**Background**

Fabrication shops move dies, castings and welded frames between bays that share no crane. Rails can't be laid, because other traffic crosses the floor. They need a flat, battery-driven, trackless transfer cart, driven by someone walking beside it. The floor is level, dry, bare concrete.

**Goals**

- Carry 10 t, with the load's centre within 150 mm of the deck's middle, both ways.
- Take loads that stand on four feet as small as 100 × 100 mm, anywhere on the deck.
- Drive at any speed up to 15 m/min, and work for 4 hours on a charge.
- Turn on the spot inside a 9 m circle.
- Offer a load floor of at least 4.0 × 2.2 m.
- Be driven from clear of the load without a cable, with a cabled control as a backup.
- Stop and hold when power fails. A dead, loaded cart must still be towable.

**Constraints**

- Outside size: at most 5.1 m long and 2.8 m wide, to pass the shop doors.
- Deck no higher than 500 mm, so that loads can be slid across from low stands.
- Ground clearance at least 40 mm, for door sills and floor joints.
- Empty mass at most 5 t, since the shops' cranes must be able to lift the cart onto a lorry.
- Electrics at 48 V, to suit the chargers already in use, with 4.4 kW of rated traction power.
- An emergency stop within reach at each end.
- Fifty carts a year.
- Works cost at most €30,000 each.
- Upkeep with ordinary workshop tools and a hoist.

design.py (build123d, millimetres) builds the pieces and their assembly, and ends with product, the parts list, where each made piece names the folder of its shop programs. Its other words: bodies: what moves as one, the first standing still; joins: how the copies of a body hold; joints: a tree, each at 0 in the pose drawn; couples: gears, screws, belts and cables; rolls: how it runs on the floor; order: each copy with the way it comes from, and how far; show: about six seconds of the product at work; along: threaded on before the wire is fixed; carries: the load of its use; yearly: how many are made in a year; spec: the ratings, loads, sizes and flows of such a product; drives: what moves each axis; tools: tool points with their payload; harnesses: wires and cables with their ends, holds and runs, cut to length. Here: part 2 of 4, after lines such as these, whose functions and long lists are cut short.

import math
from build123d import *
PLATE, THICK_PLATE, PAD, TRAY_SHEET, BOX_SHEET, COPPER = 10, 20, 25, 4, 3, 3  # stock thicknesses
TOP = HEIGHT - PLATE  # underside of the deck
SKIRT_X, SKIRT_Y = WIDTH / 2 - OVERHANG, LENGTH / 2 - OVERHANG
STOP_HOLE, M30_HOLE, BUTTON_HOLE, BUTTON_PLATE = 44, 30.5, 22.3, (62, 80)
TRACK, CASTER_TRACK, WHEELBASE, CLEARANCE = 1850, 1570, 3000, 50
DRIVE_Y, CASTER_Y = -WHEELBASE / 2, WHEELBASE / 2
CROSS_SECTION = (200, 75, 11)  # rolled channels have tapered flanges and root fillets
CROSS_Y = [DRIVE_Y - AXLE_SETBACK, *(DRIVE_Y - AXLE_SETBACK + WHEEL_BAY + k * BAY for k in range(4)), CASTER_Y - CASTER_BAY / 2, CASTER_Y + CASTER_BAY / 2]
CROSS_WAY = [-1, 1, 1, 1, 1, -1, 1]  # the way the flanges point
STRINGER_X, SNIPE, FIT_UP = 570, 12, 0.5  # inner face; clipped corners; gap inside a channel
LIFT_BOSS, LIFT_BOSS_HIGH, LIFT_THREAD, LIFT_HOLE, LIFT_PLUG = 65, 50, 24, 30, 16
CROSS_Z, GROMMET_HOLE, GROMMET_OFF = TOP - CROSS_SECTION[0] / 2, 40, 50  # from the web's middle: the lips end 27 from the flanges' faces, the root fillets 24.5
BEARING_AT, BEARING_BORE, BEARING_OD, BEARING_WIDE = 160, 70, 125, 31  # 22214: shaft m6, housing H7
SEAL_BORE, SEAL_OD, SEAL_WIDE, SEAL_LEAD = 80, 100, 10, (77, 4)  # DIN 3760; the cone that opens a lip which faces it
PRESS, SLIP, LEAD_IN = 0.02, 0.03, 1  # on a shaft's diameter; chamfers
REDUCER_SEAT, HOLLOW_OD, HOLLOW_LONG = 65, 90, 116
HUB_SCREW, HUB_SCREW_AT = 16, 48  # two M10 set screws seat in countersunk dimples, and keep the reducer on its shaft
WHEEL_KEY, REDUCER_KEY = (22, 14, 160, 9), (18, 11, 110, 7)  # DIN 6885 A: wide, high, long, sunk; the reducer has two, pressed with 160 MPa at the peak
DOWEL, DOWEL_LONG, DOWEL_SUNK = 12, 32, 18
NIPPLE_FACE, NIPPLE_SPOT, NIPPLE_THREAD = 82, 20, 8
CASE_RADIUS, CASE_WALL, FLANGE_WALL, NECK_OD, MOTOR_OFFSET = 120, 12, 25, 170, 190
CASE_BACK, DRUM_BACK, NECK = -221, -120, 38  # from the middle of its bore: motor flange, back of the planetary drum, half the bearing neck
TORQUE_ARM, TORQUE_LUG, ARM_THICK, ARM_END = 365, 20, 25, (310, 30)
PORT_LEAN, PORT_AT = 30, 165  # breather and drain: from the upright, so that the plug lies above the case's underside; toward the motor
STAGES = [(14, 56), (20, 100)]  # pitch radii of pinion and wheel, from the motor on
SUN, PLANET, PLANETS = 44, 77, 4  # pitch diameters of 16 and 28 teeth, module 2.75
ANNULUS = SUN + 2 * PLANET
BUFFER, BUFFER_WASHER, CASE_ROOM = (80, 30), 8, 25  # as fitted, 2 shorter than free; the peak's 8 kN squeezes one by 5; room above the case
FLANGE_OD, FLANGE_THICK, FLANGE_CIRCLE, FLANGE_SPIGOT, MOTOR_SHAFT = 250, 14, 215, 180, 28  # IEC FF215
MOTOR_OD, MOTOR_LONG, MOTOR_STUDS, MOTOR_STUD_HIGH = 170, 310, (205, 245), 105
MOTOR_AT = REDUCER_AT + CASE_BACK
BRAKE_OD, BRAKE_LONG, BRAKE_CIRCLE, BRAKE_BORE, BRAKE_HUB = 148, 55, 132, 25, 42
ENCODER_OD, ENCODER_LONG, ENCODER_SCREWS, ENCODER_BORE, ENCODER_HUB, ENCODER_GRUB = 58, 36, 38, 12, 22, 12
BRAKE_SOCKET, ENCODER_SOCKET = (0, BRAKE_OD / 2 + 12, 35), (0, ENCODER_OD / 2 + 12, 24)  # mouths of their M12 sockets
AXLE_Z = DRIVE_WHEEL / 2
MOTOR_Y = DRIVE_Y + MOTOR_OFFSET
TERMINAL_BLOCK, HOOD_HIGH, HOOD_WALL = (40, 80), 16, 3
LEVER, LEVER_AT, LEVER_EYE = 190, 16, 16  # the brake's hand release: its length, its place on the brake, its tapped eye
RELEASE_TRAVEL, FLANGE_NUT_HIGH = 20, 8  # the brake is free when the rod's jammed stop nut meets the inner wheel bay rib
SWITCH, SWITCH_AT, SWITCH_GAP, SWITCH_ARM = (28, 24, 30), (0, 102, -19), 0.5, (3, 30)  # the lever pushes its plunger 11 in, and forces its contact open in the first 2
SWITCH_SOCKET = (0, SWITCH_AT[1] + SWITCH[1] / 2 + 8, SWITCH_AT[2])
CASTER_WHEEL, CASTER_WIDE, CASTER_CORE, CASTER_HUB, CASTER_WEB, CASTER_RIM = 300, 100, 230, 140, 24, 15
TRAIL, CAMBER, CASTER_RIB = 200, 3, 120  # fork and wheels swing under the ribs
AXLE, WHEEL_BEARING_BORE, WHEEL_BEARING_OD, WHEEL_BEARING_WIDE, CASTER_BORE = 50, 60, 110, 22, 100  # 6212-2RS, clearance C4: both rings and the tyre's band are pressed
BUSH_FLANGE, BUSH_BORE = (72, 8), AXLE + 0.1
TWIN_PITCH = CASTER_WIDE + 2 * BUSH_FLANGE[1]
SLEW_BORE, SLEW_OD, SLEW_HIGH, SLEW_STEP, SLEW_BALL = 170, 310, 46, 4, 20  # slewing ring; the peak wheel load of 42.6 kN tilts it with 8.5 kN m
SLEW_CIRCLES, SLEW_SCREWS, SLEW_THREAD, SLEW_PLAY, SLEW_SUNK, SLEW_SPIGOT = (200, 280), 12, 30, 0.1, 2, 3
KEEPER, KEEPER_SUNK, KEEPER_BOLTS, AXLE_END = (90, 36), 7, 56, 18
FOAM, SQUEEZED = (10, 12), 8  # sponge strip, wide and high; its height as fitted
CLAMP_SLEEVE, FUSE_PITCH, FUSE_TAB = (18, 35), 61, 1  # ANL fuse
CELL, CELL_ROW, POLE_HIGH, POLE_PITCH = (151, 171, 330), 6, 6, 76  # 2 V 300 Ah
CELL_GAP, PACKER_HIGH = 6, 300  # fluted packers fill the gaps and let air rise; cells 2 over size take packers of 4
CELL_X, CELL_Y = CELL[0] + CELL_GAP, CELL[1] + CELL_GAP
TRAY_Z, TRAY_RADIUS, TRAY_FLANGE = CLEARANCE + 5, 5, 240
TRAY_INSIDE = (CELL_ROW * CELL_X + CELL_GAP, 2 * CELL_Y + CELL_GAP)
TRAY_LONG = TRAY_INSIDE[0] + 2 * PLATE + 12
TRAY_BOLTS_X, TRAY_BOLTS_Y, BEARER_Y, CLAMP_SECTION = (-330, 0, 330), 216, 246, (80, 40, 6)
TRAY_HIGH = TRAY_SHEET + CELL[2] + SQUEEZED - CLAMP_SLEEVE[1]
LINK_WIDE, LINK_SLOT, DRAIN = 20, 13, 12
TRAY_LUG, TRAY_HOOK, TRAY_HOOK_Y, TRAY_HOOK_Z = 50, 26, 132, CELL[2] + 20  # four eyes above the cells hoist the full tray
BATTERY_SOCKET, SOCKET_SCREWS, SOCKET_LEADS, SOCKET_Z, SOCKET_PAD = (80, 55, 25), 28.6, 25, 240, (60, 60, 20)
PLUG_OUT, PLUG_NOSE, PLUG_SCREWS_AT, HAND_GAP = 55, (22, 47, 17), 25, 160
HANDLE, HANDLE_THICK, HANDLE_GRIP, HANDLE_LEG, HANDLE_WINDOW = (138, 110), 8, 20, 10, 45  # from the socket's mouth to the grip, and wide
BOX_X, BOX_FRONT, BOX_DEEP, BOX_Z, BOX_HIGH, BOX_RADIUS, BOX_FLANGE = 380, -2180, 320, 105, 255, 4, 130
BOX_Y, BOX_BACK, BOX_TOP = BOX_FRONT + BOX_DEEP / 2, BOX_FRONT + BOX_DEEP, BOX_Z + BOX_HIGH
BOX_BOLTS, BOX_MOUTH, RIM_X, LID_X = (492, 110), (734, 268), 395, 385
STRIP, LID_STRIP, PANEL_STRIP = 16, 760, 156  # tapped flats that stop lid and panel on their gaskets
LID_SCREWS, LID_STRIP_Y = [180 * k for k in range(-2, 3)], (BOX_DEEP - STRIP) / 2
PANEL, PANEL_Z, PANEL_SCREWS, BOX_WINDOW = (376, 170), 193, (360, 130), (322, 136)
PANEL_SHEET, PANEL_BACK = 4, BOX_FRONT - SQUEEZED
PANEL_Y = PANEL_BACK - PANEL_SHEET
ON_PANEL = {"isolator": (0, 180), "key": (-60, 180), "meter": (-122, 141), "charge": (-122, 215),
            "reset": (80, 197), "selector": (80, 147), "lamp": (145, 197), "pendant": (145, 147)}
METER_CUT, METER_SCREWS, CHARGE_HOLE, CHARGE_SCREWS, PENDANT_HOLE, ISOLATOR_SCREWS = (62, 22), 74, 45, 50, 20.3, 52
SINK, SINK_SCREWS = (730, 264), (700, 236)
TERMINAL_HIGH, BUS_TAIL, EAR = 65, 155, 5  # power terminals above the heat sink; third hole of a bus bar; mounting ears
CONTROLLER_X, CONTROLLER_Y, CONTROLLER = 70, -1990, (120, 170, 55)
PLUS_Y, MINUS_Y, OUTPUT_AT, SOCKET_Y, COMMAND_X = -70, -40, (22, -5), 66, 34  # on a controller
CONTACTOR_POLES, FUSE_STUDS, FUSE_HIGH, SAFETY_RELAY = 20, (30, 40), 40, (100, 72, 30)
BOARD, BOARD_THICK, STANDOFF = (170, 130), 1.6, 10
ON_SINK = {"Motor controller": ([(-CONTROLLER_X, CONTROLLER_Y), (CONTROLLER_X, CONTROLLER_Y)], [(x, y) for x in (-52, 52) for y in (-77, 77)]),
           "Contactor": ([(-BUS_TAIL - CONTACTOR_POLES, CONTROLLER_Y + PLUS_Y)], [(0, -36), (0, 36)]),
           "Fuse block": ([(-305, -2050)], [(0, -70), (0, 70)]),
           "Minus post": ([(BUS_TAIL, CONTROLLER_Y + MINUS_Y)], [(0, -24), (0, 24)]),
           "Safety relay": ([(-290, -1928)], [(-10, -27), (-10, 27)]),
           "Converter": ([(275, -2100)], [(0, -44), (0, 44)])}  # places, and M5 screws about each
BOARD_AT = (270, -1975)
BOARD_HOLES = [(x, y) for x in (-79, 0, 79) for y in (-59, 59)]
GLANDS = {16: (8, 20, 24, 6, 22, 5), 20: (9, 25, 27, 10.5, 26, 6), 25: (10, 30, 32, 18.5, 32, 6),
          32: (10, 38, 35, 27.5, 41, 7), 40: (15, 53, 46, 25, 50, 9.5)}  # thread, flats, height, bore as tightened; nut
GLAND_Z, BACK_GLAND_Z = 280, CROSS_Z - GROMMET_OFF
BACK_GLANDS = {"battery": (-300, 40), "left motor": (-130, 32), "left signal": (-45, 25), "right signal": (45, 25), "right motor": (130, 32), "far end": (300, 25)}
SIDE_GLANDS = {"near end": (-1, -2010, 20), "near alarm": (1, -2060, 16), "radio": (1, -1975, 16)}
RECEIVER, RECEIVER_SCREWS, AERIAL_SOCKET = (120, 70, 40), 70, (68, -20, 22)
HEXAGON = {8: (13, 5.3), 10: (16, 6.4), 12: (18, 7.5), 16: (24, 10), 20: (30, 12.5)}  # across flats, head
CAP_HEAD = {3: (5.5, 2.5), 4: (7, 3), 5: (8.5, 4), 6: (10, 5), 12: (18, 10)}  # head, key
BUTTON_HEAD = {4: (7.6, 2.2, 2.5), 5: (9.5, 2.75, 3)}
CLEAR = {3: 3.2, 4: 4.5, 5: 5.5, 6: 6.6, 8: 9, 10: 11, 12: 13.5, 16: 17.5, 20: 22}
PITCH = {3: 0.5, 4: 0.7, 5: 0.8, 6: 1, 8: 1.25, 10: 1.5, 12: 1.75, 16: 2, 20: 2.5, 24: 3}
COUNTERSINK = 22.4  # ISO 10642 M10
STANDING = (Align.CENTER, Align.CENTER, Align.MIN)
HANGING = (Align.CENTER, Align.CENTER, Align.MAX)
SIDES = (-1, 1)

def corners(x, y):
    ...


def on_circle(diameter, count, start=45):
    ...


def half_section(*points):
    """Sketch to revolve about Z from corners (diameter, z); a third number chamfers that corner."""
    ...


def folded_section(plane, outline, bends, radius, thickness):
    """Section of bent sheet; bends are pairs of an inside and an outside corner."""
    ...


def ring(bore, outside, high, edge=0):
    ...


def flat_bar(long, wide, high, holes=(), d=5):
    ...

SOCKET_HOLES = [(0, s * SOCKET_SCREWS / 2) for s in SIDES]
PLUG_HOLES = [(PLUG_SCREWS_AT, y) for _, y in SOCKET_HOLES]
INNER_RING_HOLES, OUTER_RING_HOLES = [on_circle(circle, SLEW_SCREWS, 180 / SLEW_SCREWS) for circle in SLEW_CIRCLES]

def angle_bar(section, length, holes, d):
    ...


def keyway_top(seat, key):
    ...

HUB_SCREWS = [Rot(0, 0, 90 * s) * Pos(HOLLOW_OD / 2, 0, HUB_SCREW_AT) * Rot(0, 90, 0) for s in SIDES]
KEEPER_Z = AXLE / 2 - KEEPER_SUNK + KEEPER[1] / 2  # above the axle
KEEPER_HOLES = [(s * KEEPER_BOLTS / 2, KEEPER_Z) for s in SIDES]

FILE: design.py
def make_keeper_plate():
    with BuildPart() as keeper:
        with BuildSketch():
            with Locations((0, KEEPER_Z)):
                RectangleRounded(*KEEPER, PLATE / 2)
            with Locations(*KEEPER_HOLES):
                Circle(CLEAR[10] / 2, mode=Mode.SUBTRACT)
        extrude(amount=PLATE)
    return keeper.part


def make_wheel_bush():
    """Pressed into each bearing until the two meet, so that a wheel goes into its fork with nothing loose."""
    (flange, high), seat, long = BUSH_FLANGE, WHEEL_BEARING_BORE + PRESS, TWIN_PITCH / 2
    with BuildPart() as bush:
        revolve(half_section((BUSH_BORE, 0, LEAD_IN), (flange, 0, LEAD_IN), (flange, high, LEAD_IN / 2), (seat, high), (seat, long, LEAD_IN), (BUSH_BORE, long, LEAD_IN)), Axis.Z)
    return bush.part


# ======== Battery trays

def make_battery_tray():
    t, inside, top = TRAY_SHEET, TRAY_INSIDE[1] / 2, TRAY_HIGH
    half = [(0, 0), (inside + t, 0), (inside + t, top - t), (TRAY_FLANGE, top - t), (TRAY_FLANGE, top), (inside, top), (inside, t), (0, t)]
    with BuildPart() as tray:
        extrude(folded_section(Plane.YZ, half, [(6, 1), (2, 5)], TRAY_RADIUS, t), TRAY_LONG / 2, both=True)
        with Locations(*[(x, TRAY_BOLTS_Y) for x in TRAY_BOLTS_X]):
            Hole(CLEAR[10] / 2)
        mirror(about=Plane.XZ)
        with GridLocations(2 * CELL_X, 0, 3, 1):
            Hole(DRAIN / 2)
    return tray.part


def make_tray_end():
    """Of plate, since a sling's legs pull its eyes inward as well as up."""
    with BuildPart() as end:
        with BuildSketch() as outline:
            Rectangle(TRAY_INSIDE[1], TRAY_HIGH - TRAY_SHEET - SNIPE, align=(Align.CENTER, Align.MIN))
            fillet(outline.vertices(), TRAY_RADIUS + 1)
            with Locations((0, TRAY_HOOK_Z)), GridLocations(2 * TRAY_HOOK_Y, 0, 2, 1):
                Rectangle(TRAY_LUG, 2 * TRAY_LUG, align=(Align.CENTER, Align.MAX))
                Circle(TRAY_LUG / 2)
                Circle(TRAY_HOOK / 2, mode=Mode.SUBTRACT)
        extrude(amount=PLATE)
    return end.part


CLAMP_HOLES = [(x, TRAY_FLANGE - TRAY_BOLTS_Y) for x in TRAY_BOLTS_X]


def make_cell_clamp():
    """Bolted down on sleeves; its toe presses a sponge strip on the cells' shoulders."""
    return angle_bar(CLAMP_SECTION, TRAY_INSIDE[0], CLAMP_HOLES, CLEAR[8])


def copper_bar(holes, slotted=False):
    with BuildPart() as bar:
        with BuildSketch():
            with Locations(((holes[0] + holes[-1]) / 2, 0)):
                SlotCenterToCenter(holes[-1] - holes[0], LINK_WIDE)
            with Locations(*[(x, 0) for x in holes]):
                Circle(CLEAR[8] / 2, mode=Mode.SUBTRACT)
            if slotted:
                with Locations((holes[-1], 0)):
                    SlotOverall(LINK_SLOT, CLEAR[8], mode=Mode.SUBTRACT)
        extrude(amount=COPPER)
    return bar.part


def make_fuse_bar():
    """Two of these and a fuse join the two rows of a tray."""
    return copper_bar([FUSE_PITCH / 2, CELL_Y / 2], slotted=True)


def make_bus_bar():
    return copper_bar([-BUS_TAIL, -CONTROLLER_X, CONTROLLER_X])


# ======== Electrical box

def make_box_body():
    t, out = BOX_SHEET, BOX_DEEP / 2
    half = [(0, 0), (out, 0), (out, BOX_HIGH), (out - t, BOX_HIGH), (out - t, t), (0, t)]
    with BuildPart() as body:
        extrude(folded_section(Plane.YZ, half, [(4, 1)], BOX_RADIUS, t), BOX_X, both=True)
        mirror(about=Plane.XZ)
        with BuildSketch(Plane.XZ.offset(out)):
            with Locations((0, PANEL_Z - BOX_Z)):
                RectangleRounded(*BOX_WINDOW, t)
        extrude(amount=-t, mode=Mode.SUBTRACT)
        with BuildSketch(Plane.XZ.offset(-out)):
            for x, thread in BACK_GLANDS.values():
                with Locations((x, BACK_GLAND_Z - BOX_Z)):
                    Circle((thread + FIT_UP) / 2)
        extrude(amount=t, mode=Mode.SUBTRACT)
        with GridLocations(*SINK_SCREWS, 2, 2):
            Hole(CLEAR[5] / 2)
    return body.part


def box_end(side):
    """Outer face at x = 0, top of the flange at z = 0"""
    t, low = BOX_SHEET, BOX_SHEET - BOX_HIGH
    outline = [(-t, low), (0, low), (0, -t), (BOX_FLANGE, -t), (BOX_FLANGE, 0), (-t, 0)]
    with BuildPart() as end:
        extrude(folded_section(Plane.XZ, outline, [(2, 5)], BOX_RADIUS, t), BOX_DEEP / 2 - t, both=True)
        fillet(end.edges().filter_by(Axis.X).group_by(Axis.Z)[0], BOX_RADIUS + FIT_UP)
        with Locations(*[(BOX_BOLTS[0] - BOX_X, s * BOX_BOLTS[1]) for s in SIDES]):
            Hole(CLEAR[10] / 2)  # M8, with room for the welded frame's error
        for y, z, thread in end_glands(side):
            with Locations(Plane.YZ), Locations((y, z)):
                Hole((thread + FIT_UP) / 2, t)
    return end.part


def end_glands(side):
    return [(side * (y - BOX_Y), GLAND_Z - BOX_TOP, thread) for s, y, thread in SIDE_GLANDS.values() if s == side]


def make_left_box_end():
    return box_end(-1)


def make_right_box_end():
    return box_end(1)


LID_HOLES = [(x, s * LID_STRIP_Y) for s in SIDES for x in LID_SCREWS]
LID_STRIP_TAPS, PANEL_STRIP_TAPS = [(x, 0) for x in LID_SCREWS], [(s * PANEL_SCREWS[1] / 2, 0) for s in SIDES]


def make_box_rim():
    with BuildPart() as rim:
        with BuildSketch():
            Rectangle(2 * RIM_X, BOX_DEEP)
            RectangleRounded(*BOX_MOUTH, BOX_SHEET, mode=Mode.SUBTRACT)
        extrude(amount=BOX_SHEET)
    return rim.part


def make_lid_strip():
    return flat_bar(LID_STRIP, STRIP, SQUEEZED, LID_STRIP_TAPS)


def make_panel_strip():
    return flat_bar(PANEL_STRIP, STRIP, SQUEEZED, PANEL_STRIP_TAPS)


def make_box_lid():
    with BuildPart() as lid:
        with BuildSketch():
            RectangleRounded(2 * LID_X, BOX_DEEP, PLATE)
            with Locations(*LID_HOLES):
                Circle(CLEAR[6] / 2, mode=Mode.SUBTRACT)
        extrude(amount=BOX_SHEET)
    return lid.part


def about(places, pattern):
    return [(x + u, y + v) for x, y in places for u, v in pattern]


PANEL_TAPS = about([ON_PANEL["meter"]], [(s * METER_SCREWS / 2, 0) for s in SIDES]) + about([ON_PANEL["charge"]], corners(CHARGE_SCREWS / 2, CHARGE_SCREWS / 2))
ISOLATOR_HOLES = corners(ISOLATOR_SCREWS / 2, ISOLATOR_SCREWS / 2)


def make_control_panel():
    with BuildPart() as panel:
        with BuildSketch():
            RectangleRounded(*PANEL, BOX_SHEET)
            with GridLocations(*PANEL_SCREWS, 2, 2):
                Circle(CLEAR[6] / 2, mode=Mode.SUBTRACT)
            with Locations((0, -PANEL_Z)):
                with Locations(*[ON_PANEL[name] for name in ("isolator", "key", "reset", "selector", "lamp")]):
                    Circle(BUTTON_HOLE / 2, mode=Mode.SUBTRACT)  # IEC 60947-5-1
                with Locations(ON_PANEL["pendant"]):
                    Circle(PENDANT_HOLE / 2, mode=Mode.SUBTRACT)  # GX20
                with Locations(ON_PANEL["isolator"]), Locations(*ISOLATOR_HOLES):
                    Circle(CLEAR[4] / 2, mode=Mode.SUBTRACT)
                with Locations(ON_PANEL["charge"]):
                    Circle(CHARGE_HOLE / 2, mode=Mode.SUBTRACT)
                with Locations(ON_PANEL["meter"]):
                    Rectangle(*METER_CUT, mode=Mode.SUBTRACT)
                with Locations(*PANEL_TAPS):
                    Circle(4 / 2, mode=Mode.SUBTRACT)
        extrude(amount=PANEL_SHEET)
    return panel.part


UNIT_SCREWS = [spot for places, pattern in ON_SINK.values() for spot in about(places, pattern)]
SINK_TAPS = {5: about([(0, -BOX_Y)], UNIT_SCREWS) + corners(SINK_SCREWS[0] / 2, SINK_SCREWS[1] / 2),
             3: about([(BOARD_AT[0], BOARD_AT[1] - BOX_Y)], BOARD_HOLES)}


def make_heat_sink():
    """Backplate of the switchgear; it spreads the controllers' heat into the box's floor"""
    with BuildPart() as sink:
        with BuildSketch():
            RectangleRounded(*SINK, PLATE)
        extrude(amount=PLATE)
        for d, places in SINK_TAPS.items():
            with Locations(*places):
                Hole(d / 2)
    return sink.part


def make_control_board():
    with BuildPart() as board:
        with BuildSketch():
            Rectangle(*BOARD)
            with Locations(*BOARD_HOLES):
                Circle(CLEAR[3] / 2, mode=Mode.SUBTRACT)
        extrude(amount=BOARD_THICK)
    return board.part


# ======== Bought: fasteners, bearings and seals

def make_hex_bolt(d, long):
    flats, head = HEXAGON[d]
    with BuildPart() as bolt:
        with BuildSketch():
            RegularPolygon(flats / 2, 6, major_radius=False)
        extrude(amount=head)
        Cylinder(d / 2, long, align=HANGING)
    return bolt.part


def socket_screw(section, top, key):
    with BuildPart() as screw:
        revolve(half_section(*section), Axis.Z)
        with BuildSketch(Plane.XY.offset(top)):
            RegularPolygon(key / 2, 6, major_radius=False)
        extrude(amount=-0.6 * key, mode=Mode.SUBTRACT)
    return screw.part


def make_cap_screw(d, long):
    head, key = CAP_HEAD[d]
    return socket_screw([(0, -long), (d, -long), (d, 0), (head, 0), (head, d, d / 10), (0, d)], d, key)


def make_button_screw(d, long):
    head, high, key = BUTTON_HEAD[d]
    return socket_screw([(0, -long), (d, -long), (d, 0), (head, 0), (head, high, 0.75 * high), (0, high)], high, key)


def make_hatch_screw():
    return socket_screw([(0, -20), (10, -20), (10, (10 - COUNTERSINK) / 2), (COUNTERSINK, 0), (0, 0)], 0, 6)


def make_hex_nut(d, flats, high, collar=0):
    with BuildPart() as nut:
        with BuildSketch():
            RegularPolygon(flats / 2, 6, major_radius=False)
        extrude(amount=high)
        if collar:
            Cylinder(0.45 * flats, high + collar, align=STANDING)
        Hole(d / 2)
    return nut.part


def make_shaft_nut(d, outside, high):
    with BuildPart() as nut:
        revolve(half_section((d, 0), (outside, 0, 3), (outside, high), (d, high)), Axis.Z)
        with PolarLocations(outside / 2, 4):
            Box(6, 7, high, align=STANDING, mode=Mode.SUBTRACT)
    return nut.part


def make_key(wide, high, long, _):
    with BuildPart() as key:
        with BuildSketch(Plane.YZ):
            SlotOverall(long, wide, rotation=90)
        extrude(amount=high)
    return key.part


def revolved(*section):
    with BuildPart() as part:
        revolve(half_section(*section), Axis.Z)
    return part.part


def make_dowel():
    return revolved((0, 0), (DOWEL, 0, LEAD_IN), (DOWEL, DOWEL_LONG, LEAD_IN), (0, DOWEL_LONG))


def make_standoff():
    with BuildPart() as standoff:
        with BuildSketch():
            RegularPolygon(5.5 / 2, 6, major_radius=False)
        extrude(amount=STANDOFF)
        Cylinder(3 / 2, 6, align=HANGING)
        with Locations((0, 0, STANDOFF)):
            Hole(3 / 2, 7)
    return standoff.part


def screwed_fitting(flats, high, *section):
    """A hexagon on z = 0, with a round body through it."""
    with BuildPart() as fitting:
        with BuildSketch():
            RegularPolygon(flats / 2, 6, major_radius=False)
        extrude(amount=high)
        revolve(half_section(*section), Axis.Z)
    return fitting.part


def make_grease_nipple():
    return screwed_fitting(11, 3, (0, -5.5), (10, -5.5), (10, 1), (4.5, 1), (4.5, 6), (6.5, 8), (4.5, 10.5), (0, 10.5))


def make_angled_nipple():
    """DIN 71412 C; its head points along +X."""
    with BuildPart() as nipple:
        add(screwed_fitting(11, 14, (0, -5.5), (10, -5.5), (10, 1), (0, 1)))
        with Locations(Pos(0, 0, 9) * Rot(0, 90, 0)):
            add(revolved((0, 0), (4.5, 0), (4.5, 8.5), (6.5, 10.5), (4.5, 13), (0, 13)))
    return nipple.part


def make_relief_valve():
    """Open to the housing through its stem; a sprung poppet in its head lifts to the cross hole, and is not drawn"""
    with BuildPart() as valve:
        add(screwed_fitting(11, 4, (0, -5), (10, -5), (10, 1), (9, 1), (9, 11, 1), (0, 11)))
        Hole(4 / 2, 9)
        with Locations(Pos(0, 0, 7) * Rot(90, 0, 0)):
            Hole(3 / 2)
    return valve.part


def make_blanking_screw():
    """Seats on a lifting boss, and fills the deck's hole flush."""
    head = LIFT_HOLE - 2 * FIT_UP
    return socket_screw([(0, -LIFT_PLUG), (LIFT_THREAD, -LIFT_PLUG, 2), (LIFT_THREAD, 0), (head, 0), (head, PLATE, LEAD_IN / 2), (0, PLATE)], PLATE, 12)


def make_flange_nut(collar=0):
    with BuildPart() as nut:
        add(make_hex_nut(8, 13, FLANGE_NUT_HIGH, collar))
        add(ring(8, 18, 1.5))
    return nut.part


def make_breather():
    return screwed_fitting(17, 6, (0, -10), (12, -10), (12, 12), (18, 12), (18, 20, 2), (0, 20))


def make_drain_plug():
    return screwed_fitting(17, 6, (0, -10), (12, -10), (12, 1), (0, 1))


def make_roller_bearing_outer():
    with BuildPart() as outer:
        Cylinder(BEARING_OD / 2, BEARING_WIDE)
        chamfer(outer.edges().filter_by(GeomType.CIRCLE), LEAD_IN)
        revolve(half_section((0, -BEARING_WIDE / 2), (108, -BEARING_WIDE / 2), (113, 0), (108, BEARING_WIDE / 2), (0, BEARING_WIDE / 2)), Axis.Z, mode=Mode.SUBTRACT)
    return outer.part


def make_roller_bearing_inner():
    """Inner ring with the envelope of its two rows of rollers."""
    w = BEARING_WIDE / 2
    return revolved((BEARING_BORE, -w, LEAD_IN), (83, -w), (83, -0.8 * w), (108.9, -0.8 * w), (112.9, 0), (108.9, 0.8 * w), (83, 0.8 * w), (83, w), (BEARING_BORE, w, LEAD_IN))


def make_wheel_bearing_outer():
    w = WHEEL_BEARING_WIDE
    return revolved((95, 0), (WHEEL_BEARING_OD, 0, 2), (WHEEL_BEARING_OD, w, 2), (95, w), (95, w / 2 + 6), (99, w / 2), (95, w / 2 - 6))


def make_wheel_bearing_inner():
    """Inner ring with the envelope of its balls and seals."""
    w = WHEEL_BEARING_WIDE
    return revolved((WHEEL_BEARING_BORE, 0, LEAD_IN), (75, 0), (75, 1), (94.9, 1), (94.9, w / 2 - 6), (98.9, w / 2), (94.9, w / 2 + 6), (94.9, w - 1),
                    (75, w - 1), (75, w), (WHEEL_BEARING_BORE, w, LEAD_IN))


def raceway(d):
    """Where the two rings of the slewing ring meet, from below."""
    return [(d, (SLEW_HIGH - SLEW_BALL) / 2), (d + SLEW_BALL, SLEW_HIGH / 2), (d, (SLEW_HIGH + SLEW_BALL) / 2)]


def make_slewing_ring_outer():
    track = (SLEW_BORE + SLEW_OD) / 2
    with BuildPart() as outer:
        revolve(half_section((track, SLEW_STEP), (SLEW_OD, SLEW_STEP, LEAD_IN), (SLEW_OD, SLEW_HIGH, LEAD_IN / 2), (track, SLEW_HIGH), *raceway(track)[::-1]), Axis.Z)
        with Locations((0, 0, SLEW_HIGH)), Locations(*OUTER_RING_HOLES):
            Hole(12 / 2, SLEW_THREAD)
        with Locations(Pos(SLEW_OD / 2, 0, SLEW_HIGH / 2) * Rot(0, 90, 0)):
            CounterBoreHole(4 / 2, 10 / 2, NIPPLE_THREAD, (SLEW_OD - track) / 2)  # M10 x 1
    return outer.part


def make_slewing_ring_inner():
    """Inner ring with the envelope of its balls and seals."""
    track, top = (SLEW_BORE + SLEW_OD) / 2 - RUNNING, SLEW_HIGH - SLEW_STEP
    with BuildPart() as inner:
        revolve(half_section((SLEW_BORE, 0, LEAD_IN / 2), (track, 0), *raceway(track), (track, top), (SLEW_BORE, top, LEAD_IN)), Axis.Z)
        with Locations(*INNER_RING_HOLES):
            Hole(12 / 2, SLEW_THREAD)
    return inner.part


def make_lip_seal():
    return revolved((SEAL_OD - 4, 0), (SEAL_OD, 0, 0.5), (SEAL_OD, SEAL_WIDE), (SEAL_BORE + 3, SEAL_WIDE), (SEAL_BORE, 3.5), (SEAL_BORE, 2.5),
                    (SEAL_BORE + 6, 1), (SEAL_BORE + 7, SEAL_WIDE - 2), (SEAL_OD - 4, SEAL_WIDE - 2))


def gasket(opening):
    """Sponge strip round an opening, at its free height; fitted, it is squeezed by a third."""
    with BuildPart() as strip:
        with BuildSketch():
            RectangleRounded(*[side + 2 * FOAM[0] for side in opening], BOX_SHEET + FOAM[0])
            RectangleRounded(*opening, BOX_SHEET, mode=Mode.SUBTRACT)
        extrude(amount=FOAM[1] / 2, both=True)
    return strip.part


def make_grommet():
    wall, bore, rim = CROSS_SECTION[2], GROMMET_HOLE - 8, GROMMET_HOLE + 6
    return revolved((bore, -3, LEAD_IN), (rim, -3, LEAD_IN), (rim, 0), (GROMMET_HOLE, 0), (GROMMET_HOLE, wall), (rim, wall), (rim, wall + 3, LEAD_IN), (bore, wall + 3, LEAD_IN))


# ======== Bought: reducer, motor, brake and encoder

FIRST_SHAFT = (sum(STAGES[1]), 0)
STAGE_Z, PLANET_Z = [(-155, -135), (-193, -159)], (-109, -69)  # faces of the meshes; the peak torque presses them with 860, 900 and 1060 MPa
HELICAL_ROOM = (CASE_BACK + FLANGE_WALL, DRUM_BACK - CASE_WALL)
CARRIER, CARRIER_Z, THRUST_FACE, PLANET_PIN = 170, (-118, -52), 110, 36
LAYSHAFT, SUN_SHAFT, JOURNAL, INPUT_OD, RUNNING = 30, 36, 8, 40, 0.1  # at the peak each is stressed with under 70 MPa, in bending and in torsion
ENCODER_HOLES = [(s * ENCODER_SCREWS, 0) for s in SIDES]
PORTS = [Rot(0, 0, s * (90 + PORT_LEAN)) * Pos(CASE_RADIUS, 0, -PORT_AT) * Rot(0, 90, 0) for s in SIDES]


def motor_flange():
    """With two flats, so that it hangs no lower than the gear case."""
    with BuildSketch() as outline:
        Circle(FLANGE_OD / 2)
        Rectangle(2 * FLANGE_OD, 2 * CASE_RADIUS - 2, mode=Mode.INTERSECT)
    return outline.sketch


def make_reducer_case():
    """Output along Z, the motor flange on -Z, the torque arm toward +X; its bearings, seals and bolted joints are not drawn"""
    back, front = HELICAL_ROOM
    with BuildPart() as case:
        with BuildSketch(Plane.XY.offset(CASE_BACK)):
            with Locations((MOTOR_OFFSET / 2, 0)):
                SlotCenterToCenter(MOTOR_OFFSET, 2 * CASE_RADIUS)
        extrude(amount=DRUM_BACK - CASE_BACK)
        fillet(case.edges().group_by(Axis.Z)[0], CASE_WALL)
        extrude(Pos(MOTOR_OFFSET, 0, CASE_BACK) * motor_flange(), FLANGE_WALL)
        revolve(half_section((0, DRUM_BACK), (2 * CASE_RADIUS, DRUM_BACK), (2 * CASE_RADIUS, -NECK, CASE_WALL), (NECK_OD, -NECK, CASE_WALL), (NECK_OD, NECK, CASE_WALL), (0, NECK)), Axis.Z)
        with BuildSketch():
            Polygon((0, -NECK_OD / 2 + 2), (ARM_END[0], -ARM_END[1]), ARM_END, (0, NECK_OD / 2 - 2), align=None)
        extrude(amount=ARM_THICK / 2, both=True)
        with BuildSketch(Plane.XZ):
            with Locations((TORQUE_ARM - 35, 0)):
                SlotCenterToCenter(70, BUFFER[0])
            with Locations((TORQUE_ARM, 0)):
                Circle(CLEAR[20] / 2, mode=Mode.SUBTRACT)
        extrude(amount=TORQUE_LUG / 2, both=True)
        with BuildSketch(Plane.XY.offset(back)):
            with Locations((MOTOR_OFFSET / 2, 0)):
                SlotCenterToCenter(MOTOR_OFFSET, 2 * (CASE_RADIUS - CASE_WALL))
        extrude(amount=front - back, mode=Mode.SUBTRACT)  # oil room
        revolve(half_section((0, back - JOURNAL - RUNNING), (SUN_SHAFT + RUNNING, back - JOURNAL - RUNNING), (SUN_SHAFT + RUNNING, DRUM_BACK), (ANNULUS, DRUM_BACK),
                             (ANNULUS, -NECK - CASE_WALL), (HOLLOW_OD + RUNNING, -NECK - CASE_WALL), (HOLLOW_OD + RUNNING, NECK), (0, NECK)), Axis.Z, mode=Mode.SUBTRACT)
        with Locations((0, 0, DRUM_BACK)), GridLocations(0, CARRIER, 1, 2):
            Hole(20 / 2, CASE_WALL)  # oil and air pass between the two rooms
        with Locations((*FIRST_SHAFT, (back + front) / 2)):
            Hole((LAYSHAFT + RUNNING) / 2, (front - back) / 2 + JOURNAL + RUNNING)
        with Locations((MOTOR_OFFSET, 0, CASE_BACK)):
            Hole(FLANGE_SPIGOT / 2, 4.5)
            Hole((INPUT_OD + RUNNING) / 2, 30)
            with Locations(*on_circle(FLANGE_CIRCLE, 4)):
                Hole(12 / 2, 20)
        with Locations(*PORTS):
            Hole(12 / 2, CASE_WALL + 1)  # breather and drain
    return case.part


def gear_blank(stage, wheel):
    """Section of a gear's pitch cylinder."""
    (low, high), d = STAGE_Z[stage], 2 * STAGES[stage][wheel] - RUNNING
    return half_section((0, low), (d, low), (d, high), (0, high))


def make_reducer_output():
    """Hollow shaft and planet carrier, with the pitch cylinders of its planets, which turn on their pins inside the unit"""
    (low, high), wall = PLANET_Z, -NECK - CASE_WALL - RUNNING
    with BuildPart() as output:
        revolve(half_section((0, high + 1), (CARRIER, high + 1), (CARRIER, CARRIER_Z[1]), (THRUST_FACE, CARRIER_Z[1]), (THRUST_FACE, wall), (HOLLOW_OD, wall),
                             (HOLLOW_OD, HOLLOW_LONG / 2, LEAD_IN), (REDUCER_SEAT, HOLLOW_LONG / 2, LEAD_IN), (REDUCER_SEAT, -HOLLOW_LONG / 2), (0, -HOLLOW_LONG / 2)), Axis.Z)
        with Locations((0, 0, (low + high) / 2)), PolarLocations((SUN + PLANET) / 2, PLANETS):
            Cylinder((PLANET - RUNNING) / 2, high - low)
            Cylinder(PLANET_PIN / 2, high - low + 2)
        with Locations((0, 0, CARRIER_Z[0])):
            add(ring(SUN + 8, CARRIER, low - 1 - CARRIER_Z[0]))
        with Locations((0, 0, DRUM_BACK + RUNNING)):
            add(ring(SUN + 8, THRUST_FACE, CARRIER_Z[0] - DRUM_BACK))
        Box(2 * keyway_top(REDUCER_SEAT, REDUCER_KEY), REDUCER_KEY[0], HOLLOW_LONG, mode=Mode.SUBTRACT)
        with Locations(*HUB_SCREWS):
            Hole(10 / 2, HUB_SCREW)
    return output.part


def make_first_layshaft():
    back, front = HELICAL_ROOM
    with BuildPart() as shaft:
        with Locations((0, 0, (back + front) / 2)):
            Cylinder(LAYSHAFT / 2, front - back + 2 * JOURNAL)
        revolve(gear_blank(0, True), Axis.Z)
        revolve(gear_blank(1, False), Axis.Z)
    return shaft.part


def make_second_layshaft():
    """In line with the axle: the last helical wheel and the sun."""
    end, hub, shoulder, (low, high) = HELICAL_ROOM[0] - JOURNAL, STAGE_Z[1][1], HELICAL_ROOM[1] - RUNNING, PLANET_Z
    with BuildPart() as shaft:
        revolve(half_section((0, end), (SUN_SHAFT, end), (SUN_SHAFT, hub), (SUN, hub), (SUN, shoulder), (SUN_SHAFT, shoulder),
                             (SUN_SHAFT, low), (SUN - RUNNING, low), (SUN - RUNNING, high), (0, high)), Axis.Z)
        revolve(gear_blank(1, True), Axis.Z)
    return shaft.part


def make_reducer_input():
    mouth, neck = CASE_BACK + 5, STAGE_Z[0][0] - 1
    with BuildPart() as sleeve:
        revolve(half_section((MOTOR_SHAFT, mouth), (INPUT_OD, mouth), (INPUT_OD, neck), (24, neck), (24, STAGE_Z[0][1]), (0, STAGE_Z[0][1]),
                             (0, mouth + 56), (MOTOR_SHAFT, mouth + 56)), Axis.Z)
        revolve(gear_blank(0, False), Axis.Z)
        with Locations((0, 0, mouth)):
            Box(8, MOTOR_SHAFT / 2 + 3.3, 24, align=(Align.CENTER, Align.MIN, Align.MIN), mode=Mode.SUBTRACT)
    return sleeve.part


def make_motor_stator():
    """Flange face on z = 0, the body along +Z, terminals on +Y."""
    with BuildPart() as stator:
        with Locations((0, MOTOR_OD / 2 - 5, sum(MOTOR_STUDS) / 2)):
            Box(TERMINAL_BLOCK[0], MOTOR_STUD_HIGH - MOTOR_OD / 2 + 5, TERMINAL_BLOCK[1], align=(Align.CENTER, Align.MIN, Align.CENTER))
        with Locations(*[(0, MOTOR_STUD_HIGH, z) for z in MOTOR_STUDS]):
            Cylinder(8 / 2, 32, rotation=(90, 0, 0), mode=Mode.SUBTRACT)
        with Locations((0, MOTOR_STUD_HIGH, sum(MOTOR_STUDS) / 2)):
            Cylinder(5 / 2, 24, rotation=(90, 0, 0), mode=Mode.SUBTRACT)
        with BuildSketch():
            add(motor_flange())
            Circle(MOTOR_SHAFT, mode=Mode.SUBTRACT)
        extrude(amount=FLANGE_THICK)
        revolve(half_section((30 + RUNNING, -4), (FLANGE_SPIGOT - SLIP, -4, LEAD_IN), (FLANGE_SPIGOT - SLIP, 2),
                             (MOTOR_OD, 2), (MOTOR_OD, MOTOR_LONG, 5), (30 + RUNNING, MOTOR_LONG), (30 + RUNNING, MOTOR_LONG - 25),
                             (146, MOTOR_LONG - 25), (146, 205), (112, 205), (112, 45), (146, 45), (146, 22), (30 + RUNNING, 22)), Axis.Z)
        with Locations(*on_circle(FLANGE_CIRCLE, 4)):
            Hole(CLEAR[12] / 2, FLANGE_THICK)
        with Locations((0, 0, MOTOR_LONG)), Locations(*on_circle(BRAKE_CIRCLE, 3, 90)):
            Hole(6 / 2, 16)
    return stator.part


def make_terminal_cover():
    """Hood over the motor's terminals, with a wall between them; the sleeved lugs leave toward -Y."""
    deep, wide = [side + 1 for side in TERMINAL_BLOCK]
    with BuildPart() as hood:
        with Locations((0, 0, HOOD_HIGH)):
            Box(wide + 2 * HOOD_WALL, deep + 2 * HOOD_WALL, HOOD_HIGH + 10, align=HANGING)
        fillet(hood.edges().filter_by(Axis.Z), HOOD_WALL)
        Box(wide, deep, 2 * (HOOD_HIGH - HOOD_WALL), mode=Mode.SUBTRACT)
        Box(10, deep, HOOD_HIGH, align=STANDING)
        with Locations((0, -deep / 2)), GridLocations(MOTOR_STUDS[1] - MOTOR_STUDS[0], 0, 2, 1):
            Box(16, 4 * HOOD_WALL, 2 * (HOOD_HIGH - HOOD_WALL), mode=Mode.SUBTRACT)
        Hole(CLEAR[5] / 2)
    return hood.part


def make_motor_rotor():
    """Shaft with its two keys, armature and commutator."""
    tail = MOTOR_LONG + BRAKE_LONG
    with BuildPart() as rotor:
        revolve(half_section((0, -60), (MOTOR_SHAFT, -60, LEAD_IN), (MOTOR_SHAFT, -4), (30, -4), (30, 22 + RUNNING), (38, 22 + RUNNING), (38, 35), (110, 35, 8), (110, 215, 8),
                             (70, 215), (70, 265), (38, 265), (38, MOTOR_LONG - 25 - RUNNING), (30, MOTOR_LONG - 25 - RUNNING), (30, MOTOR_LONG), (BRAKE_BORE, MOTOR_LONG),
                             (BRAKE_BORE, tail - 25), (ENCODER_BORE, tail - 25), (ENCODER_BORE, tail + 25, LEAD_IN), (0, tail + 25)), Axis.Z)
        with Locations((0, MOTOR_SHAFT / 2 - 0.5, -17), (0, BRAKE_BORE / 2 - 0.5, MOTOR_LONG + 13)):
            Box(8, 7, 22)
    return rotor.part


def make_brake_magnet():
    """Coil body, sprung armature plate and spacer sleeves."""
    with BuildPart() as magnet:
        revolve(half_section((BRAKE_HUB + 1, 10), (BRAKE_OD, 10), (BRAKE_OD, 18), (BRAKE_OD - 8, 18), (BRAKE_OD - 8, 18.3), (BRAKE_OD, 18.3),
                             (BRAKE_OD, BRAKE_LONG, 1.5), (BRAKE_HUB + 1, BRAKE_LONG)), Axis.Z)
        with Locations(*on_circle(BRAKE_CIRCLE, 3, 90)):
            Cylinder(11 / 2, 12, align=STANDING)
            Hole(6.4 / 2)
        with Locations(BRAKE_SOCKET):
            Cylinder(12 / 2, 14, rotation=(90, 0, 0), align=STANDING)
        with Locations((0, 0, BRAKE_LONG)), Locations(*ENCODER_HOLES):
            Hole(4 / 2, 10)
        with Locations((0, 0, LEVER_AT)), GridLocations(BRAKE_OD, 0, 2, 1):
            Cylinder(8 / 2, 8, rotation=(0, 90, 0), mode=Mode.SUBTRACT)
    return magnet.part

def make_release_lever():
    """Tilted toward the motor, its yoke draws the armature off the disc; the eye swivels with the rod"""
    with BuildPart() as lever:
        with Locations((0, 0, LEVER_AT - 7)):
            add(ring(BRAKE_OD + 2, BRAKE_OD + 12, 14))
        split(bisect_by=Plane.XZ.offset(8), keep=Keep.BOTTOM)
        with Locations((0, 0, LEVER_AT)), GridLocations(BRAKE_OD, 0, 2, 1):
            Cylinder(8 / 2, 8, rotation=(0, 90, 0))
        with Locations((0, LEVER, LEVER_AT)):
            Cylinder(10 / 2, LEVER - BRAKE_OD / 2 - 3, rotation=(90, 0, 0), align=STANDING)
            Cylinder(20 / 2, LEVER_EYE)
            Hole(8 / 2)
    return lever.part


def make_release_switch():
    """The brake maker's monitor of the hand release: a sealed plunger switch in the lever's way, on an arm from the coil body."""
    (thick, aside), (_, y, z) = SWITCH_ARM, SWITCH_AT
    shelf, tail, root = y - SWITCH[1] / 2, z - SWITCH[2] / 2, BRAKE_LONG - 5
    with BuildPart() as switch:
        with BuildSketch(Plane.YZ.offset(aside)):
            Polygon((shelf - thick, tail), (y, tail), (y, root), (0, root), (0, root - 20), (shelf - thick, root - 20), align=None)
        extrude(amount=thick, dir=(1, 0, 0))
        Cylinder(BRAKE_OD / 2, BRAKE_LONG, align=STANDING, mode=Mode.SUBTRACT)
        with Locations((aside, shelf, z)):
            Box(aside + SWITCH[0] / 2, thick, SWITCH[2], align=(Align.MAX, Align.MAX, Align.CENTER))
        with Locations(SWITCH_AT):
            Box(*SWITCH)
            Cylinder(8 / 2, LEVER_AT - 10 / 2 - SWITCH_GAP - z, align=STANDING)
        with Locations(SWITCH_SOCKET):
            Cylinder(8 / 2, 10, rotation=(90, 0, 0), align=STANDING)  # M8
    return switch.part


def make_brake_disc():
    with BuildPart() as disc:
        revolve(half_section((BRAKE_BORE, 0), (BRAKE_CIRCLE - 13, 0), (BRAKE_CIRCLE - 13, 10), (BRAKE_HUB, 10), (BRAKE_HUB, 25), (BRAKE_BORE, 25)), Axis.Z)
        Box(8, BRAKE_BORE / 2 + 3.3, 25, align=(Align.CENTER, Align.MIN, Align.MIN), mode=Mode.SUBTRACT)
    return disc.part


def make_encoder_case():
    with BuildPart() as case:
        with BuildSketch():
            SlotCenterToCenter(2 * ENCODER_SCREWS, 14)
        extrude(amount=2)
        revolve(half_section((0, 0), (ENCODER_OD, 0), (ENCODER_OD, ENCODER_LONG, 2), (0, ENCODER_LONG)), Axis.Z)
        Hole((ENCODER_HUB + RUNNING) / 2, 28)
        with Locations(Pos(ENCODER_OD / 2, 0, ENCODER_GRUB) * Rot(0, 90, 0)):
            Hole(7 / 2, ENCODER_OD / 2)  # way for the key of the set screw
        with Locations(ENCODER_SOCKET):
            Cylinder(12 / 2, 14, rotation=(90, 0, 0), align=STANDING)
        with Locations(*ENCODER_HOLES):
            Hole(CLEAR[4] / 2)
    return case.part


def make_encoder_hub():
    with BuildPart() as hub:
        add(ring(ENCODER_BORE, ENCODER_HUB, 28 - RUNNING))
        with Locations(Pos(ENCODER_HUB / 2, 0, ENCODER_GRUB) * Rot(0, 90, 0)):
            Hole(4 / 2, ENCODER_HUB / 2)
    return hub.part


def make_set_screw(d, long):
    return socket_screw([(0, -long), (d, -long, PITCH[d]), (d, 0), (0, 0)], 0, d / 2)


# ======== Bought: cells and switchgear

def with_terminals(body, places, base, high):
    """Adds round M8 terminals that rise from base to high."""
    with BuildPart() as unit:
        add(body)
        with Locations(*[(x, y, high) for x, y in places]):
            Cylinder(10, high - base, align=HANGING)
            Hole(8 / 2, 16)
    return unit.part


def eared_box(name, size, foot):
    """A unit's case on a foot plate with holes for its screws."""
    with BuildPart() as unit:
        with BuildSketch():
            RectangleRounded(*foot, 4)
        extrude(amount=EAR)
        with BuildSketch():
            RectangleRounded(*size[:2], 4)
        extrude(amount=size[2])
        with Locations(*[(x, y, EAR) for x, y in ON_SINK[name][1]]):
            Hole(CLEAR[5] / 2)
            Box(18, 18, size[2], align=STANDING, mode=Mode.SUBTRACT)
    return unit.part


CELL_POLES = [(s * POLE_PITCH / 2, 0) for s in SIDES]
CONTROLLER_POLES = [(0, PLUS_Y), (0, MINUS_Y), *[(s * OUTPUT_AT[0], OUTPUT_AT[1]) for s in SIDES]]
CONTACTOR_STUDS = [(s * CONTACTOR_POLES, 0) for s in SIDES]
FUSE_POLES = [(-FUSE_STUDS[0], FUSE_STUDS[1]), *[(FUSE_STUDS[0], k * FUSE_STUDS[1]) for k in (-1, 0, 1)]]  # feed; traction, charge and control fuses


def make_cell():
    with BuildPart() as cell:
        Box(*CELL, align=STANDING)
        chamfer(cell.edges().group_by(Axis.Z)[0], TRAY_RADIUS)
        with Locations((0, 40, CELL[2])):
            Cylinder(14, POLE_HIGH, align=STANDING)  # safety valve
    return with_terminals(cell.part, CELL_POLES, CELL[2], CELL[2] + POLE_HIGH)


def make_packer(long, foot=0):
    with BuildPart() as packer:
        Box(long, CELL_GAP, PACKER_HIGH, align=STANDING)
        if foot:
            chamfer(packer.edges().group_by(Axis.Z)[0].sort_by(Axis.Y)[0], foot)  # clears the tray's bend
    return packer.part


def make_cell_link():
    """Bowed cable between two eyes, moulded over but for the contact faces."""
    span = CELL_X - POLE_PITCH
    with BuildPart() as link:
        with BuildLine(Plane.XY.offset(7)):
            bow = ThreePointArc((-span / 2, 0), (0, 10), (span / 2, 0))
        with BuildSketch(Plane(bow @ 0, z_dir=bow % 0)):
            Circle(12 / 2)
        sweep()
        with Locations((0, 0, 14)), GridLocations(span, 0, 2, 1):
            Cylinder(28 / 2, 14, align=HANGING)
            CounterBoreHole(CLEAR[8] / 2, 19 / 2, 14 - COPPER)
    return link.part


def make_pole_bolt():
    with BuildPart() as bolt:
        revolve(half_section((0, -16), (8, -16), (8, 0), (17, 0), (17, 7), (0, 7)), Axis.Z)
        with BuildSketch():
            RegularPolygon(13 / 2, 6, major_radius=False)
        extrude(amount=14)
    return bolt.part


def make_fuse_boot():
    """Covers the fuse's blades, and grips their two nuts."""
    with BuildPart() as boot:
        with BuildSketch():
            SlotCenterToCenter(FUSE_PITCH, 28)
        extrude(amount=16)
        fillet(boot.edges().group_by(Axis.Z)[-1], 4)
        with BuildSketch():
            SlotCenterToCenter(FUSE_PITCH, 23)
        extrude(amount=2, mode=Mode.SUBTRACT)
        Box(34, 23, 13, align=STANDING, mode=Mode.SUBTRACT)
        with BuildSketch():
            with GridLocations(FUSE_PITCH, 0, 2, 1):
                RegularPolygon(12.5 / 2, 6, major_radius=False)
        extrude(amount=13.5, mode=Mode.SUBTRACT)
    return boot.part


def make_battery_socket():
    """SB175 housing, its mouth toward +X."""
    with BuildPart() as housing:
        Box(*BATTERY_SOCKET, align=STANDING)
        fillet(housing.edges().filter_by(Axis.X), 3)
        with Locations(((BATTERY_SOCKET[0] - PLUG_NOSE[0]) / 2, 0, BATTERY_SOCKET[2] / 2)):
            Box(*PLUG_NOSE, mode=Mode.SUBTRACT)
        with Locations(*SOCKET_HOLES):
            Hole(CLEAR[6] / 2)
    return housing.part


def make_battery_plug():
    """The tray's SB175 housing, from the socket's mouth on; the two are alike, and their sprung contacts hold them together"""
    with BuildPart() as housing:
        Box(PLUG_OUT, *BATTERY_SOCKET[1:], align=(Align.MIN, Align.CENTER, Align.MIN))
        fillet(housing.edges().filter_by(Axis.X), 3)
        with Locations((-PLUG_NOSE[0] / 2, 0, BATTERY_SOCKET[2] / 2)):
            Box(*PLUG_NOSE)
        with Locations(*PLUG_HOLES):
            Hole(CLEAR[6] / 2)
    return housing.part


def make_plug_handle():
    (long, wide), foot, root = HANDLE, PLUG_SCREWS_AT - 15, BATTERY_SOCKET[1] / 2
    with BuildPart() as handle:
        with BuildSketch():
            half_outline = [(foot, -root), (PLUG_OUT, -root), (long - HANDLE_WINDOW, -wide / 2), (long, -wide / 2)]
            Polygon(*half_outline, *[(x, -y) for x, y in half_outline[::-1]], align=None)
            with Locations((long, 0)):
                RectangleRounded(2 * HANDLE_WINDOW, wide - 2 * HANDLE_LEG, HANDLE_LEG, mode=Mode.SUBTRACT)
            with Locations(*PLUG_HOLES):
                Circle(CLEAR[6] / 2, mode=Mode.SUBTRACT)
        extrude(amount=HANDLE_THICK)
        with Locations((long, 0, HANDLE_THICK / 2)):
            Cylinder(HANDLE_GRIP / 2, wide, rotation=(90, 0, 0))
    return handle.part


def make_tray_fuse():
    with BuildPart() as fuse:
        with BuildSketch():
            SlotCenterToCenter(FUSE_PITCH, 20)
            with GridLocations(FUSE_PITCH, 0, 2, 1):
                Circle(CLEAR[8] / 2, mode=Mode.SUBTRACT)
        extrude(amount=FUSE_TAB)
        Box(32, 22, 9)
    return fuse.part


def make_motor_controller():
    with BuildPart() as controller:
        add(eared_box("Motor controller", CONTROLLER, CONTROLLER[:2]))
        with Locations((0, SOCKET_Y, CONTROLLER[2]), (COMMAND_X, SOCKET_Y - 20, CONTROLLER[2])):
            Box(22, 12, 4, align=STANDING)  # sockets: brake and encoder; commands
    return with_terminals(controller.part, CONTROLLER_POLES, CONTROLLER[2], TERMINAL_HIGH)


def make_contactor():
    return with_terminals(eared_box("Contactor", (70, 50, 55), (36, 88)), CONTACTOR_STUDS, 55, TERMINAL_HIGH)


def make_fuse_block():
    with BuildPart() as block:
        add(eared_box("Fuse block", (90, 116, 30), (40, 156)))
        with Locations((0, 0, 30)), GridLocations(0, FUSE_STUDS[1], 1, 3):
            Box(30, 20, 8, align=STANDING)  # the three fuse links
    return with_terminals(block.part, FUSE_POLES, 30, FUSE_HIGH)


def make_safety_relay():
    return eared_box("Safety relay", SAFETY_RELAY, SAFETY_RELAY[:2])


def make_minus_post():
    return with_terminals(eared_box("Minus post", (26, 26, 55), (26, 64)), [(0, 0)], 55, TERMINAL_HIGH)


def make_converter():
    with BuildPart() as converter:
        add(eared_box("Converter", (90, 68, 36), (40, 104)))
        with Locations((0, 0, 36)), GridLocations(0, 8, 1, 7):
            Box(90, 4, 12, mode=Mode.SUBTRACT)  # fins
    return converter.part


def make_radio_receiver():
    with BuildPart() as receiver:
        with BuildSketch():
            SlotCenterToCenter(2 * RECEIVER_SCREWS, 20)
        extrude(amount=EAR)
        with BuildSketch():
            RectangleRounded(*RECEIVER[:2], 8)
        extrude(amount=RECEIVER[2])
        with Locations(AERIAL_SOCKET):
            Cylinder(6 / 2, 10, rotation=(0, 90, 0), align=HANGING)  # SMA
        with GridLocations(2 * RECEIVER_SCREWS, 0, 2, 1):
            Hole(CLEAR[5] / 2)
    return receiver.part


def make_gland(d):
    thread, flats, high, bore = GLANDS[d][:4]
    with BuildPart() as gland:
        add(screwed_fitting(flats, 0.6 * high, (0, -thread), (d, -thread), (d, 1), (0.95 * flats, 1), (0.95 * flats, high, 0.15 * flats), (0, high)))
        Hole(bore / 2)
    return gland.part


def make_contact_block(wide=10):
    """Fixing collar of a 22 mm operator, with its block behind."""
    with BuildPart() as block:
        Cylinder(29 / 2, 14, align=STANDING)
        Hole(22 / 2, 12)
        with Locations((0, 0, 14)):
            Box(wide, 38, BLOCK_DEEP - 14, align=STANDING)
    return block.part


def make_stop_contact():
    """Two contacts in a sealed housing with an M12 socket."""
    return revolved((22, 0), (34, 0), (34, BLOCK_DEEP - 10, 2), (12, BLOCK_DEEP - 10), (12, BLOCK_DEEP), (0, BLOCK_DEEP), (0, 12), (22, 12))


# ======== Bought: what shows on the ends and the deck

BLOCK_DEEP, ISOLATOR_DEEP, ISOLATOR_POLES, METER_DEEP, CHARGE_DEEP, SOCKET_DEEP, SENSOR_DEEP, ALARM_DEEP = 42, 40, 15, 28, 40, 14, 60, 32
TRANSMITTER, PENDANT_CASE, PLUG_FLATS = (160, 56, 36), (200, 56, 32), 24
AERIAL_DEEP, SPINDLE, SPINDLE_SQUARE, SPINDLE_OUT, KNOB_SEAT, ISOLATOR_CAM = 26, 12, 8, 14, 18, (24, 8)


def make_stop_button():
    return revolved((0, -13), (22, -13), (22, 0), (29.5, 0), (29.5, 11, 1.2), (0, 11))


def make_stop_mushroom():
    with BuildPart() as head:
        revolve(half_section((0, 11), (18, 11), (18, 20), (60, 20, 1.5), (60, 38), (0, 38)), Axis.Z)
        fillet(head.edges().filter_by(GeomType.CIRCLE).sort_by(Axis.Z)[-1], 12)
    return head.part


def make_obstacle_sensor():
    """M30 barrel with its front nut."""
    return screwed_fitting(36, 5, (0, -SENSOR_DEEP), (12, -SENSOR_DEEP), (12, 10 - SENSOR_DEEP), (30, 10 - SENSOR_DEEP), (30, 14, 1), (0, 14))


def make_sensor_lens():
    return revolved((0, 14), (26, 14), (26, 16, 1), (0, 16))


def make_alarm_base():
    return revolved((0, -ALARM_DEEP), (12, -ALARM_DEEP), (12, 10 - ALARM_DEEP), (30, 10 - ALARM_DEEP), (30, 0), (52, 0), (52, 8, 1), (0, 8))


def make_alarm_dome():
    with BuildPart() as dome:
        with Locations((0, 0, 8)):
            Cylinder(25, 30, align=STANDING)
        fillet(dome.edges().sort_by(Axis.Z)[-1], 22)
    return dome.part


def make_aerial():
    with BuildPart() as aerial:
        revolve(half_section((0, -AERIAL_DEEP), (6, -AERIAL_DEEP), (6, 8 - AERIAL_DEEP), (12, 8 - AERIAL_DEEP), (12, 0), (22, 0), (20, 30), (0, 30)), Axis.Z)
        fillet(aerial.edges().filter_by(GeomType.CIRCLE).sort_by(Axis.Z)[-1], 8)
    return aerial.part


def operator(grip=None):
    """A 22 mm operator: barrel, bezel and face, with a key or handle of that size."""
    with BuildPart() as part:
        revolve(half_section((0, -13), (22, -13), (22, 0), (29.5, 0), (29.5, 9, 1.2), (23, 9), (23, 12, 1.2), (0, 12)), Axis.Z)
        if grip:
            Box(*grip, align=STANDING)
            fillet(part.edges().filter_by(Axis.X).group_by(Axis.Z)[-1], 5)
    return part.part


def make_key_switch():
    return operator((3, 20, 42))


def make_mode_selector():
    return operator((8, 21, 25))


def make_isolator():
    """Its back is toward +Z; its neck pilots in the panel, and four screws hold it."""
    with BuildPart() as body:
        with BuildSketch():
            RectangleRounded(64, 64, 8)
        extrude(amount=ISOLATOR_DEEP)
        Cylinder(22 / 2, PANEL_SHEET, align=HANGING)
        Hole((SPINDLE + RUNNING) / 2, ISOLATOR_DEEP / 2)
        with Locations((0, 0, ISOLATOR_DEEP / 2)):
            Cylinder((ISOLATOR_CAM[0] + RUNNING) / 2, ISOLATOR_CAM[1], align=HANGING, mode=Mode.SUBTRACT)
        with Locations(*ISOLATOR_HOLES):
            Hole(4 / 2, 10)
    return with_terminals(body.part, [(s * ISOLATOR_POLES, 10) for s in SIDES], ISOLATOR_DEEP, ISOLATOR_DEEP + POLE_HIGH)


def make_isolator_spindle():
    """The panel's face is at z = 0."""
    with BuildPart() as spindle:
        Cylinder(SPINDLE / 2, PANEL_SHEET + ISOLATOR_DEEP / 2, align=HANGING)
        with Locations((0, 0, -PANEL_SHEET - ISOLATOR_DEEP / 2)):
            Cylinder(ISOLATOR_CAM[0] / 2, ISOLATOR_CAM[1], align=STANDING)  # envelope of the cam
        Box(SPINDLE_SQUARE, SPINDLE_SQUARE, SPINDLE_OUT, align=STANDING)
        with Locations((0, 0, SPINDLE_OUT)):
            Hole(4 / 2, 10)
    return spindle.part


def make_isolator_knob():
    with BuildPart() as knob:
        revolve(half_section((0, 1), (60, 1), (60, 14, 4), (0, 14)), Axis.Z)
        with BuildSketch(Plane.XY.offset(14)):
            SlotOverall(50, 14)
        extrude(amount=18)
        Box(SPINDLE_SQUARE, SPINDLE_SQUARE, SPINDLE_OUT, align=STANDING, mode=Mode.SUBTRACT)
        with Locations((0, 0, 32)):
            CounterBoreHole(CLEAR[4] / 2, 8.5 / 2, 32 - KNOB_SEAT)
    return knob.part


def make_voltmeter():
    with BuildPart() as meter:
        with BuildSketch():
            RectangleRounded(METER_SCREWS + 10, METER_CUT[1] + 4, 2)
        extrude(amount=4)
        Box(METER_CUT[0] - 6, METER_CUT[1] - 4, 5, align=STANDING)
        Box(METER_CUT[0] - 1, METER_CUT[1] - 1, METER_DEEP, align=HANGING)
        with GridLocations(METER_SCREWS, 0, 2, 1):
            Hole(CLEAR[4] / 2)
    return meter.part


def make_charging_socket():
    with BuildPart() as socket:
        with BuildSketch():
            RectangleRounded(CHARGE_SCREWS + 14, CHARGE_SCREWS + 14, 6)
        extrude(amount=4)
        revolve(half_section((0, -CHARGE_DEEP), (CHARGE_HOLE - 1, -CHARGE_DEEP), (CHARGE_HOLE - 1, 12), (52, 12), (52, 20, 2), (0, 20)), Axis.Z)
        with GridLocations(CHARGE_SCREWS, CHARGE_SCREWS, 2, 2):
            Hole(CLEAR[4] / 2)
    return socket.part


def make_pendant_socket():
    return revolved((0, -SOCKET_DEEP), (20, -SOCKET_DEEP), (20, 0), (24, 0), (24, 2.5), (20, 2.5), (20, 13), (17, 13), (17, 3), (0, 3))


def make_bridging_plug():
    """Caps the pendant's socket, and closes both stop channels in the pendant's place."""
    return revolved((20, 4), (24, 4), (24, 22, 2), (0, 22), (0, 13), (20, 13))


def handset(long, wide, high):
    with BuildPart() as case:
        with BuildSketch():
            RectangleRounded(long, wide, 14)
        extrude(amount=high)
        fillet(case.edges().group_by(Axis.Z)[-1], 6)
        with Locations((-long / 4, 0, high)), GridLocations(28, 22, 2, 2):
            Cylinder(8, 3, align=STANDING)  # direction keys
        with Locations((10, 0, high)):
            Cylinder(11, 10, align=STANDING)  # speed knob, 0 to 15 m/min
        with Locations((long / 2 - 26, 0, high)):
            Cylinder(14, 12, align=STANDING)  # stop key
    return case.part


def make_transmitter():
    return handset(*TRANSMITTER)


def make_pendant():
    return handset(*PENDANT_CASE)


def make_pendant_plug():
    """GX20; the lead enters at z = 0"""
    return screwed_fitting(PLUG_FLATS, 36, (0, 1), (23, 1), (23, 50, 1), (20, 50), (20, 40), (0, 40))


# ======== Where the copies stand

X, Y, Z = (1, 0, 0), (0, 1, 0), (0, 0, 1)
NEAR, DOWN = (0, -1, 0), (0, 0, -1)
FLIP = Rot(180, 0, 0)
ENDS = [Rot(0, 0, 0), Rot(0, 0, 180)]  # the far end is the near end turned round


def across(side):
    return (side, 0, 0)


def frame(origin, x, z):
    return Plane(origin, x_dir=x, z_dir=z).location


def facing(origin, way):
    """Z along a level way, Y upward."""
    return frame(origin, Vector(Z).cross(Vector(way)), way)


def on_axle(*places):
    """(along the axle, outward or inward) on the left drive, then on the right."""
    return [facing((s * (TRACK / 2 + u), DRIVE_Y, AXLE_Z), across(s * way)) for s in SIDES for u, way in places]


def on_motor(z, spots=((0, 0),)):
    return [facing((s * (TRACK / 2 + MOTOR_AT), MOTOR_Y, AXLE_Z), across(-s)) * Pos(x, y, z) for s in SIDES for x, y in spots]


def on_caster(*places):
    return [Pos(s * CASTER_TRACK / 2, CASTER_Y) * place for s in SIDES for place in places]


def on_caster_axle(*xs):
    return on_caster(*[facing((x, TRAIL, CASTER_WHEEL / 2), X) for x in xs])


def on_twins(inset):
    """From both faces of each caster wheel, inward."""
    return on_caster(*[facing((twin + way * (inset - CASTER_WIDE / 2), TRAIL, CASTER_WHEEL / 2), across(way)) for twin in TWINS for way in (1, -1)])


def on_ends(spot, inset=0, way=NEAR):
    return [end * facing((spot[0], inset - SKIRT_Y, spot[1]), way) for end in ENDS]


def on_panel(*names):
    return [facing((ON_PANEL[name][0], PANEL_Y, ON_PANEL[name][1]), NEAR) for name in names]


def behind_panel(*names):
    return [facing((ON_PANEL[name][0], PANEL_BACK, ON_PANEL[name][1]), Y) for name in names]


def web(x, y, way=1):
    """A plate along the cart, with its middle on x, that runs from y in that way."""
    return facing((x - way * PLATE / 2, y, TOP), across(way))


def webs(y, way=1, more=()):
    return [web(x, y, way) for x in (*[s * (STRINGER_X + PLATE / 2) for s in SIDES], *more)]


def ribs(bay, xs):
    """Deck ribs along a bay, counted from the near end."""
    return [web(x, CROSS_Y[max(bay - 1, 0)], 1 if bay else -1) for x in xs]


def on_each(name, spots, z=0, turn=Rot()):
    return [place * Pos(x, y, z) * turn for place in AT[name] for x, y in spots]


def cross_plate(side, beam, x, z):
    """A plate in the plane of a cross beam's web, running inward from x."""
    y = CROSS_Y[beam] + CROSS_WAY[beam] * CROSS_SECTION[2] / 2
    return facing((side * x, y - side * PLATE / 2, z), (0, side, 0))


MIDDLE = [(0, 0)]
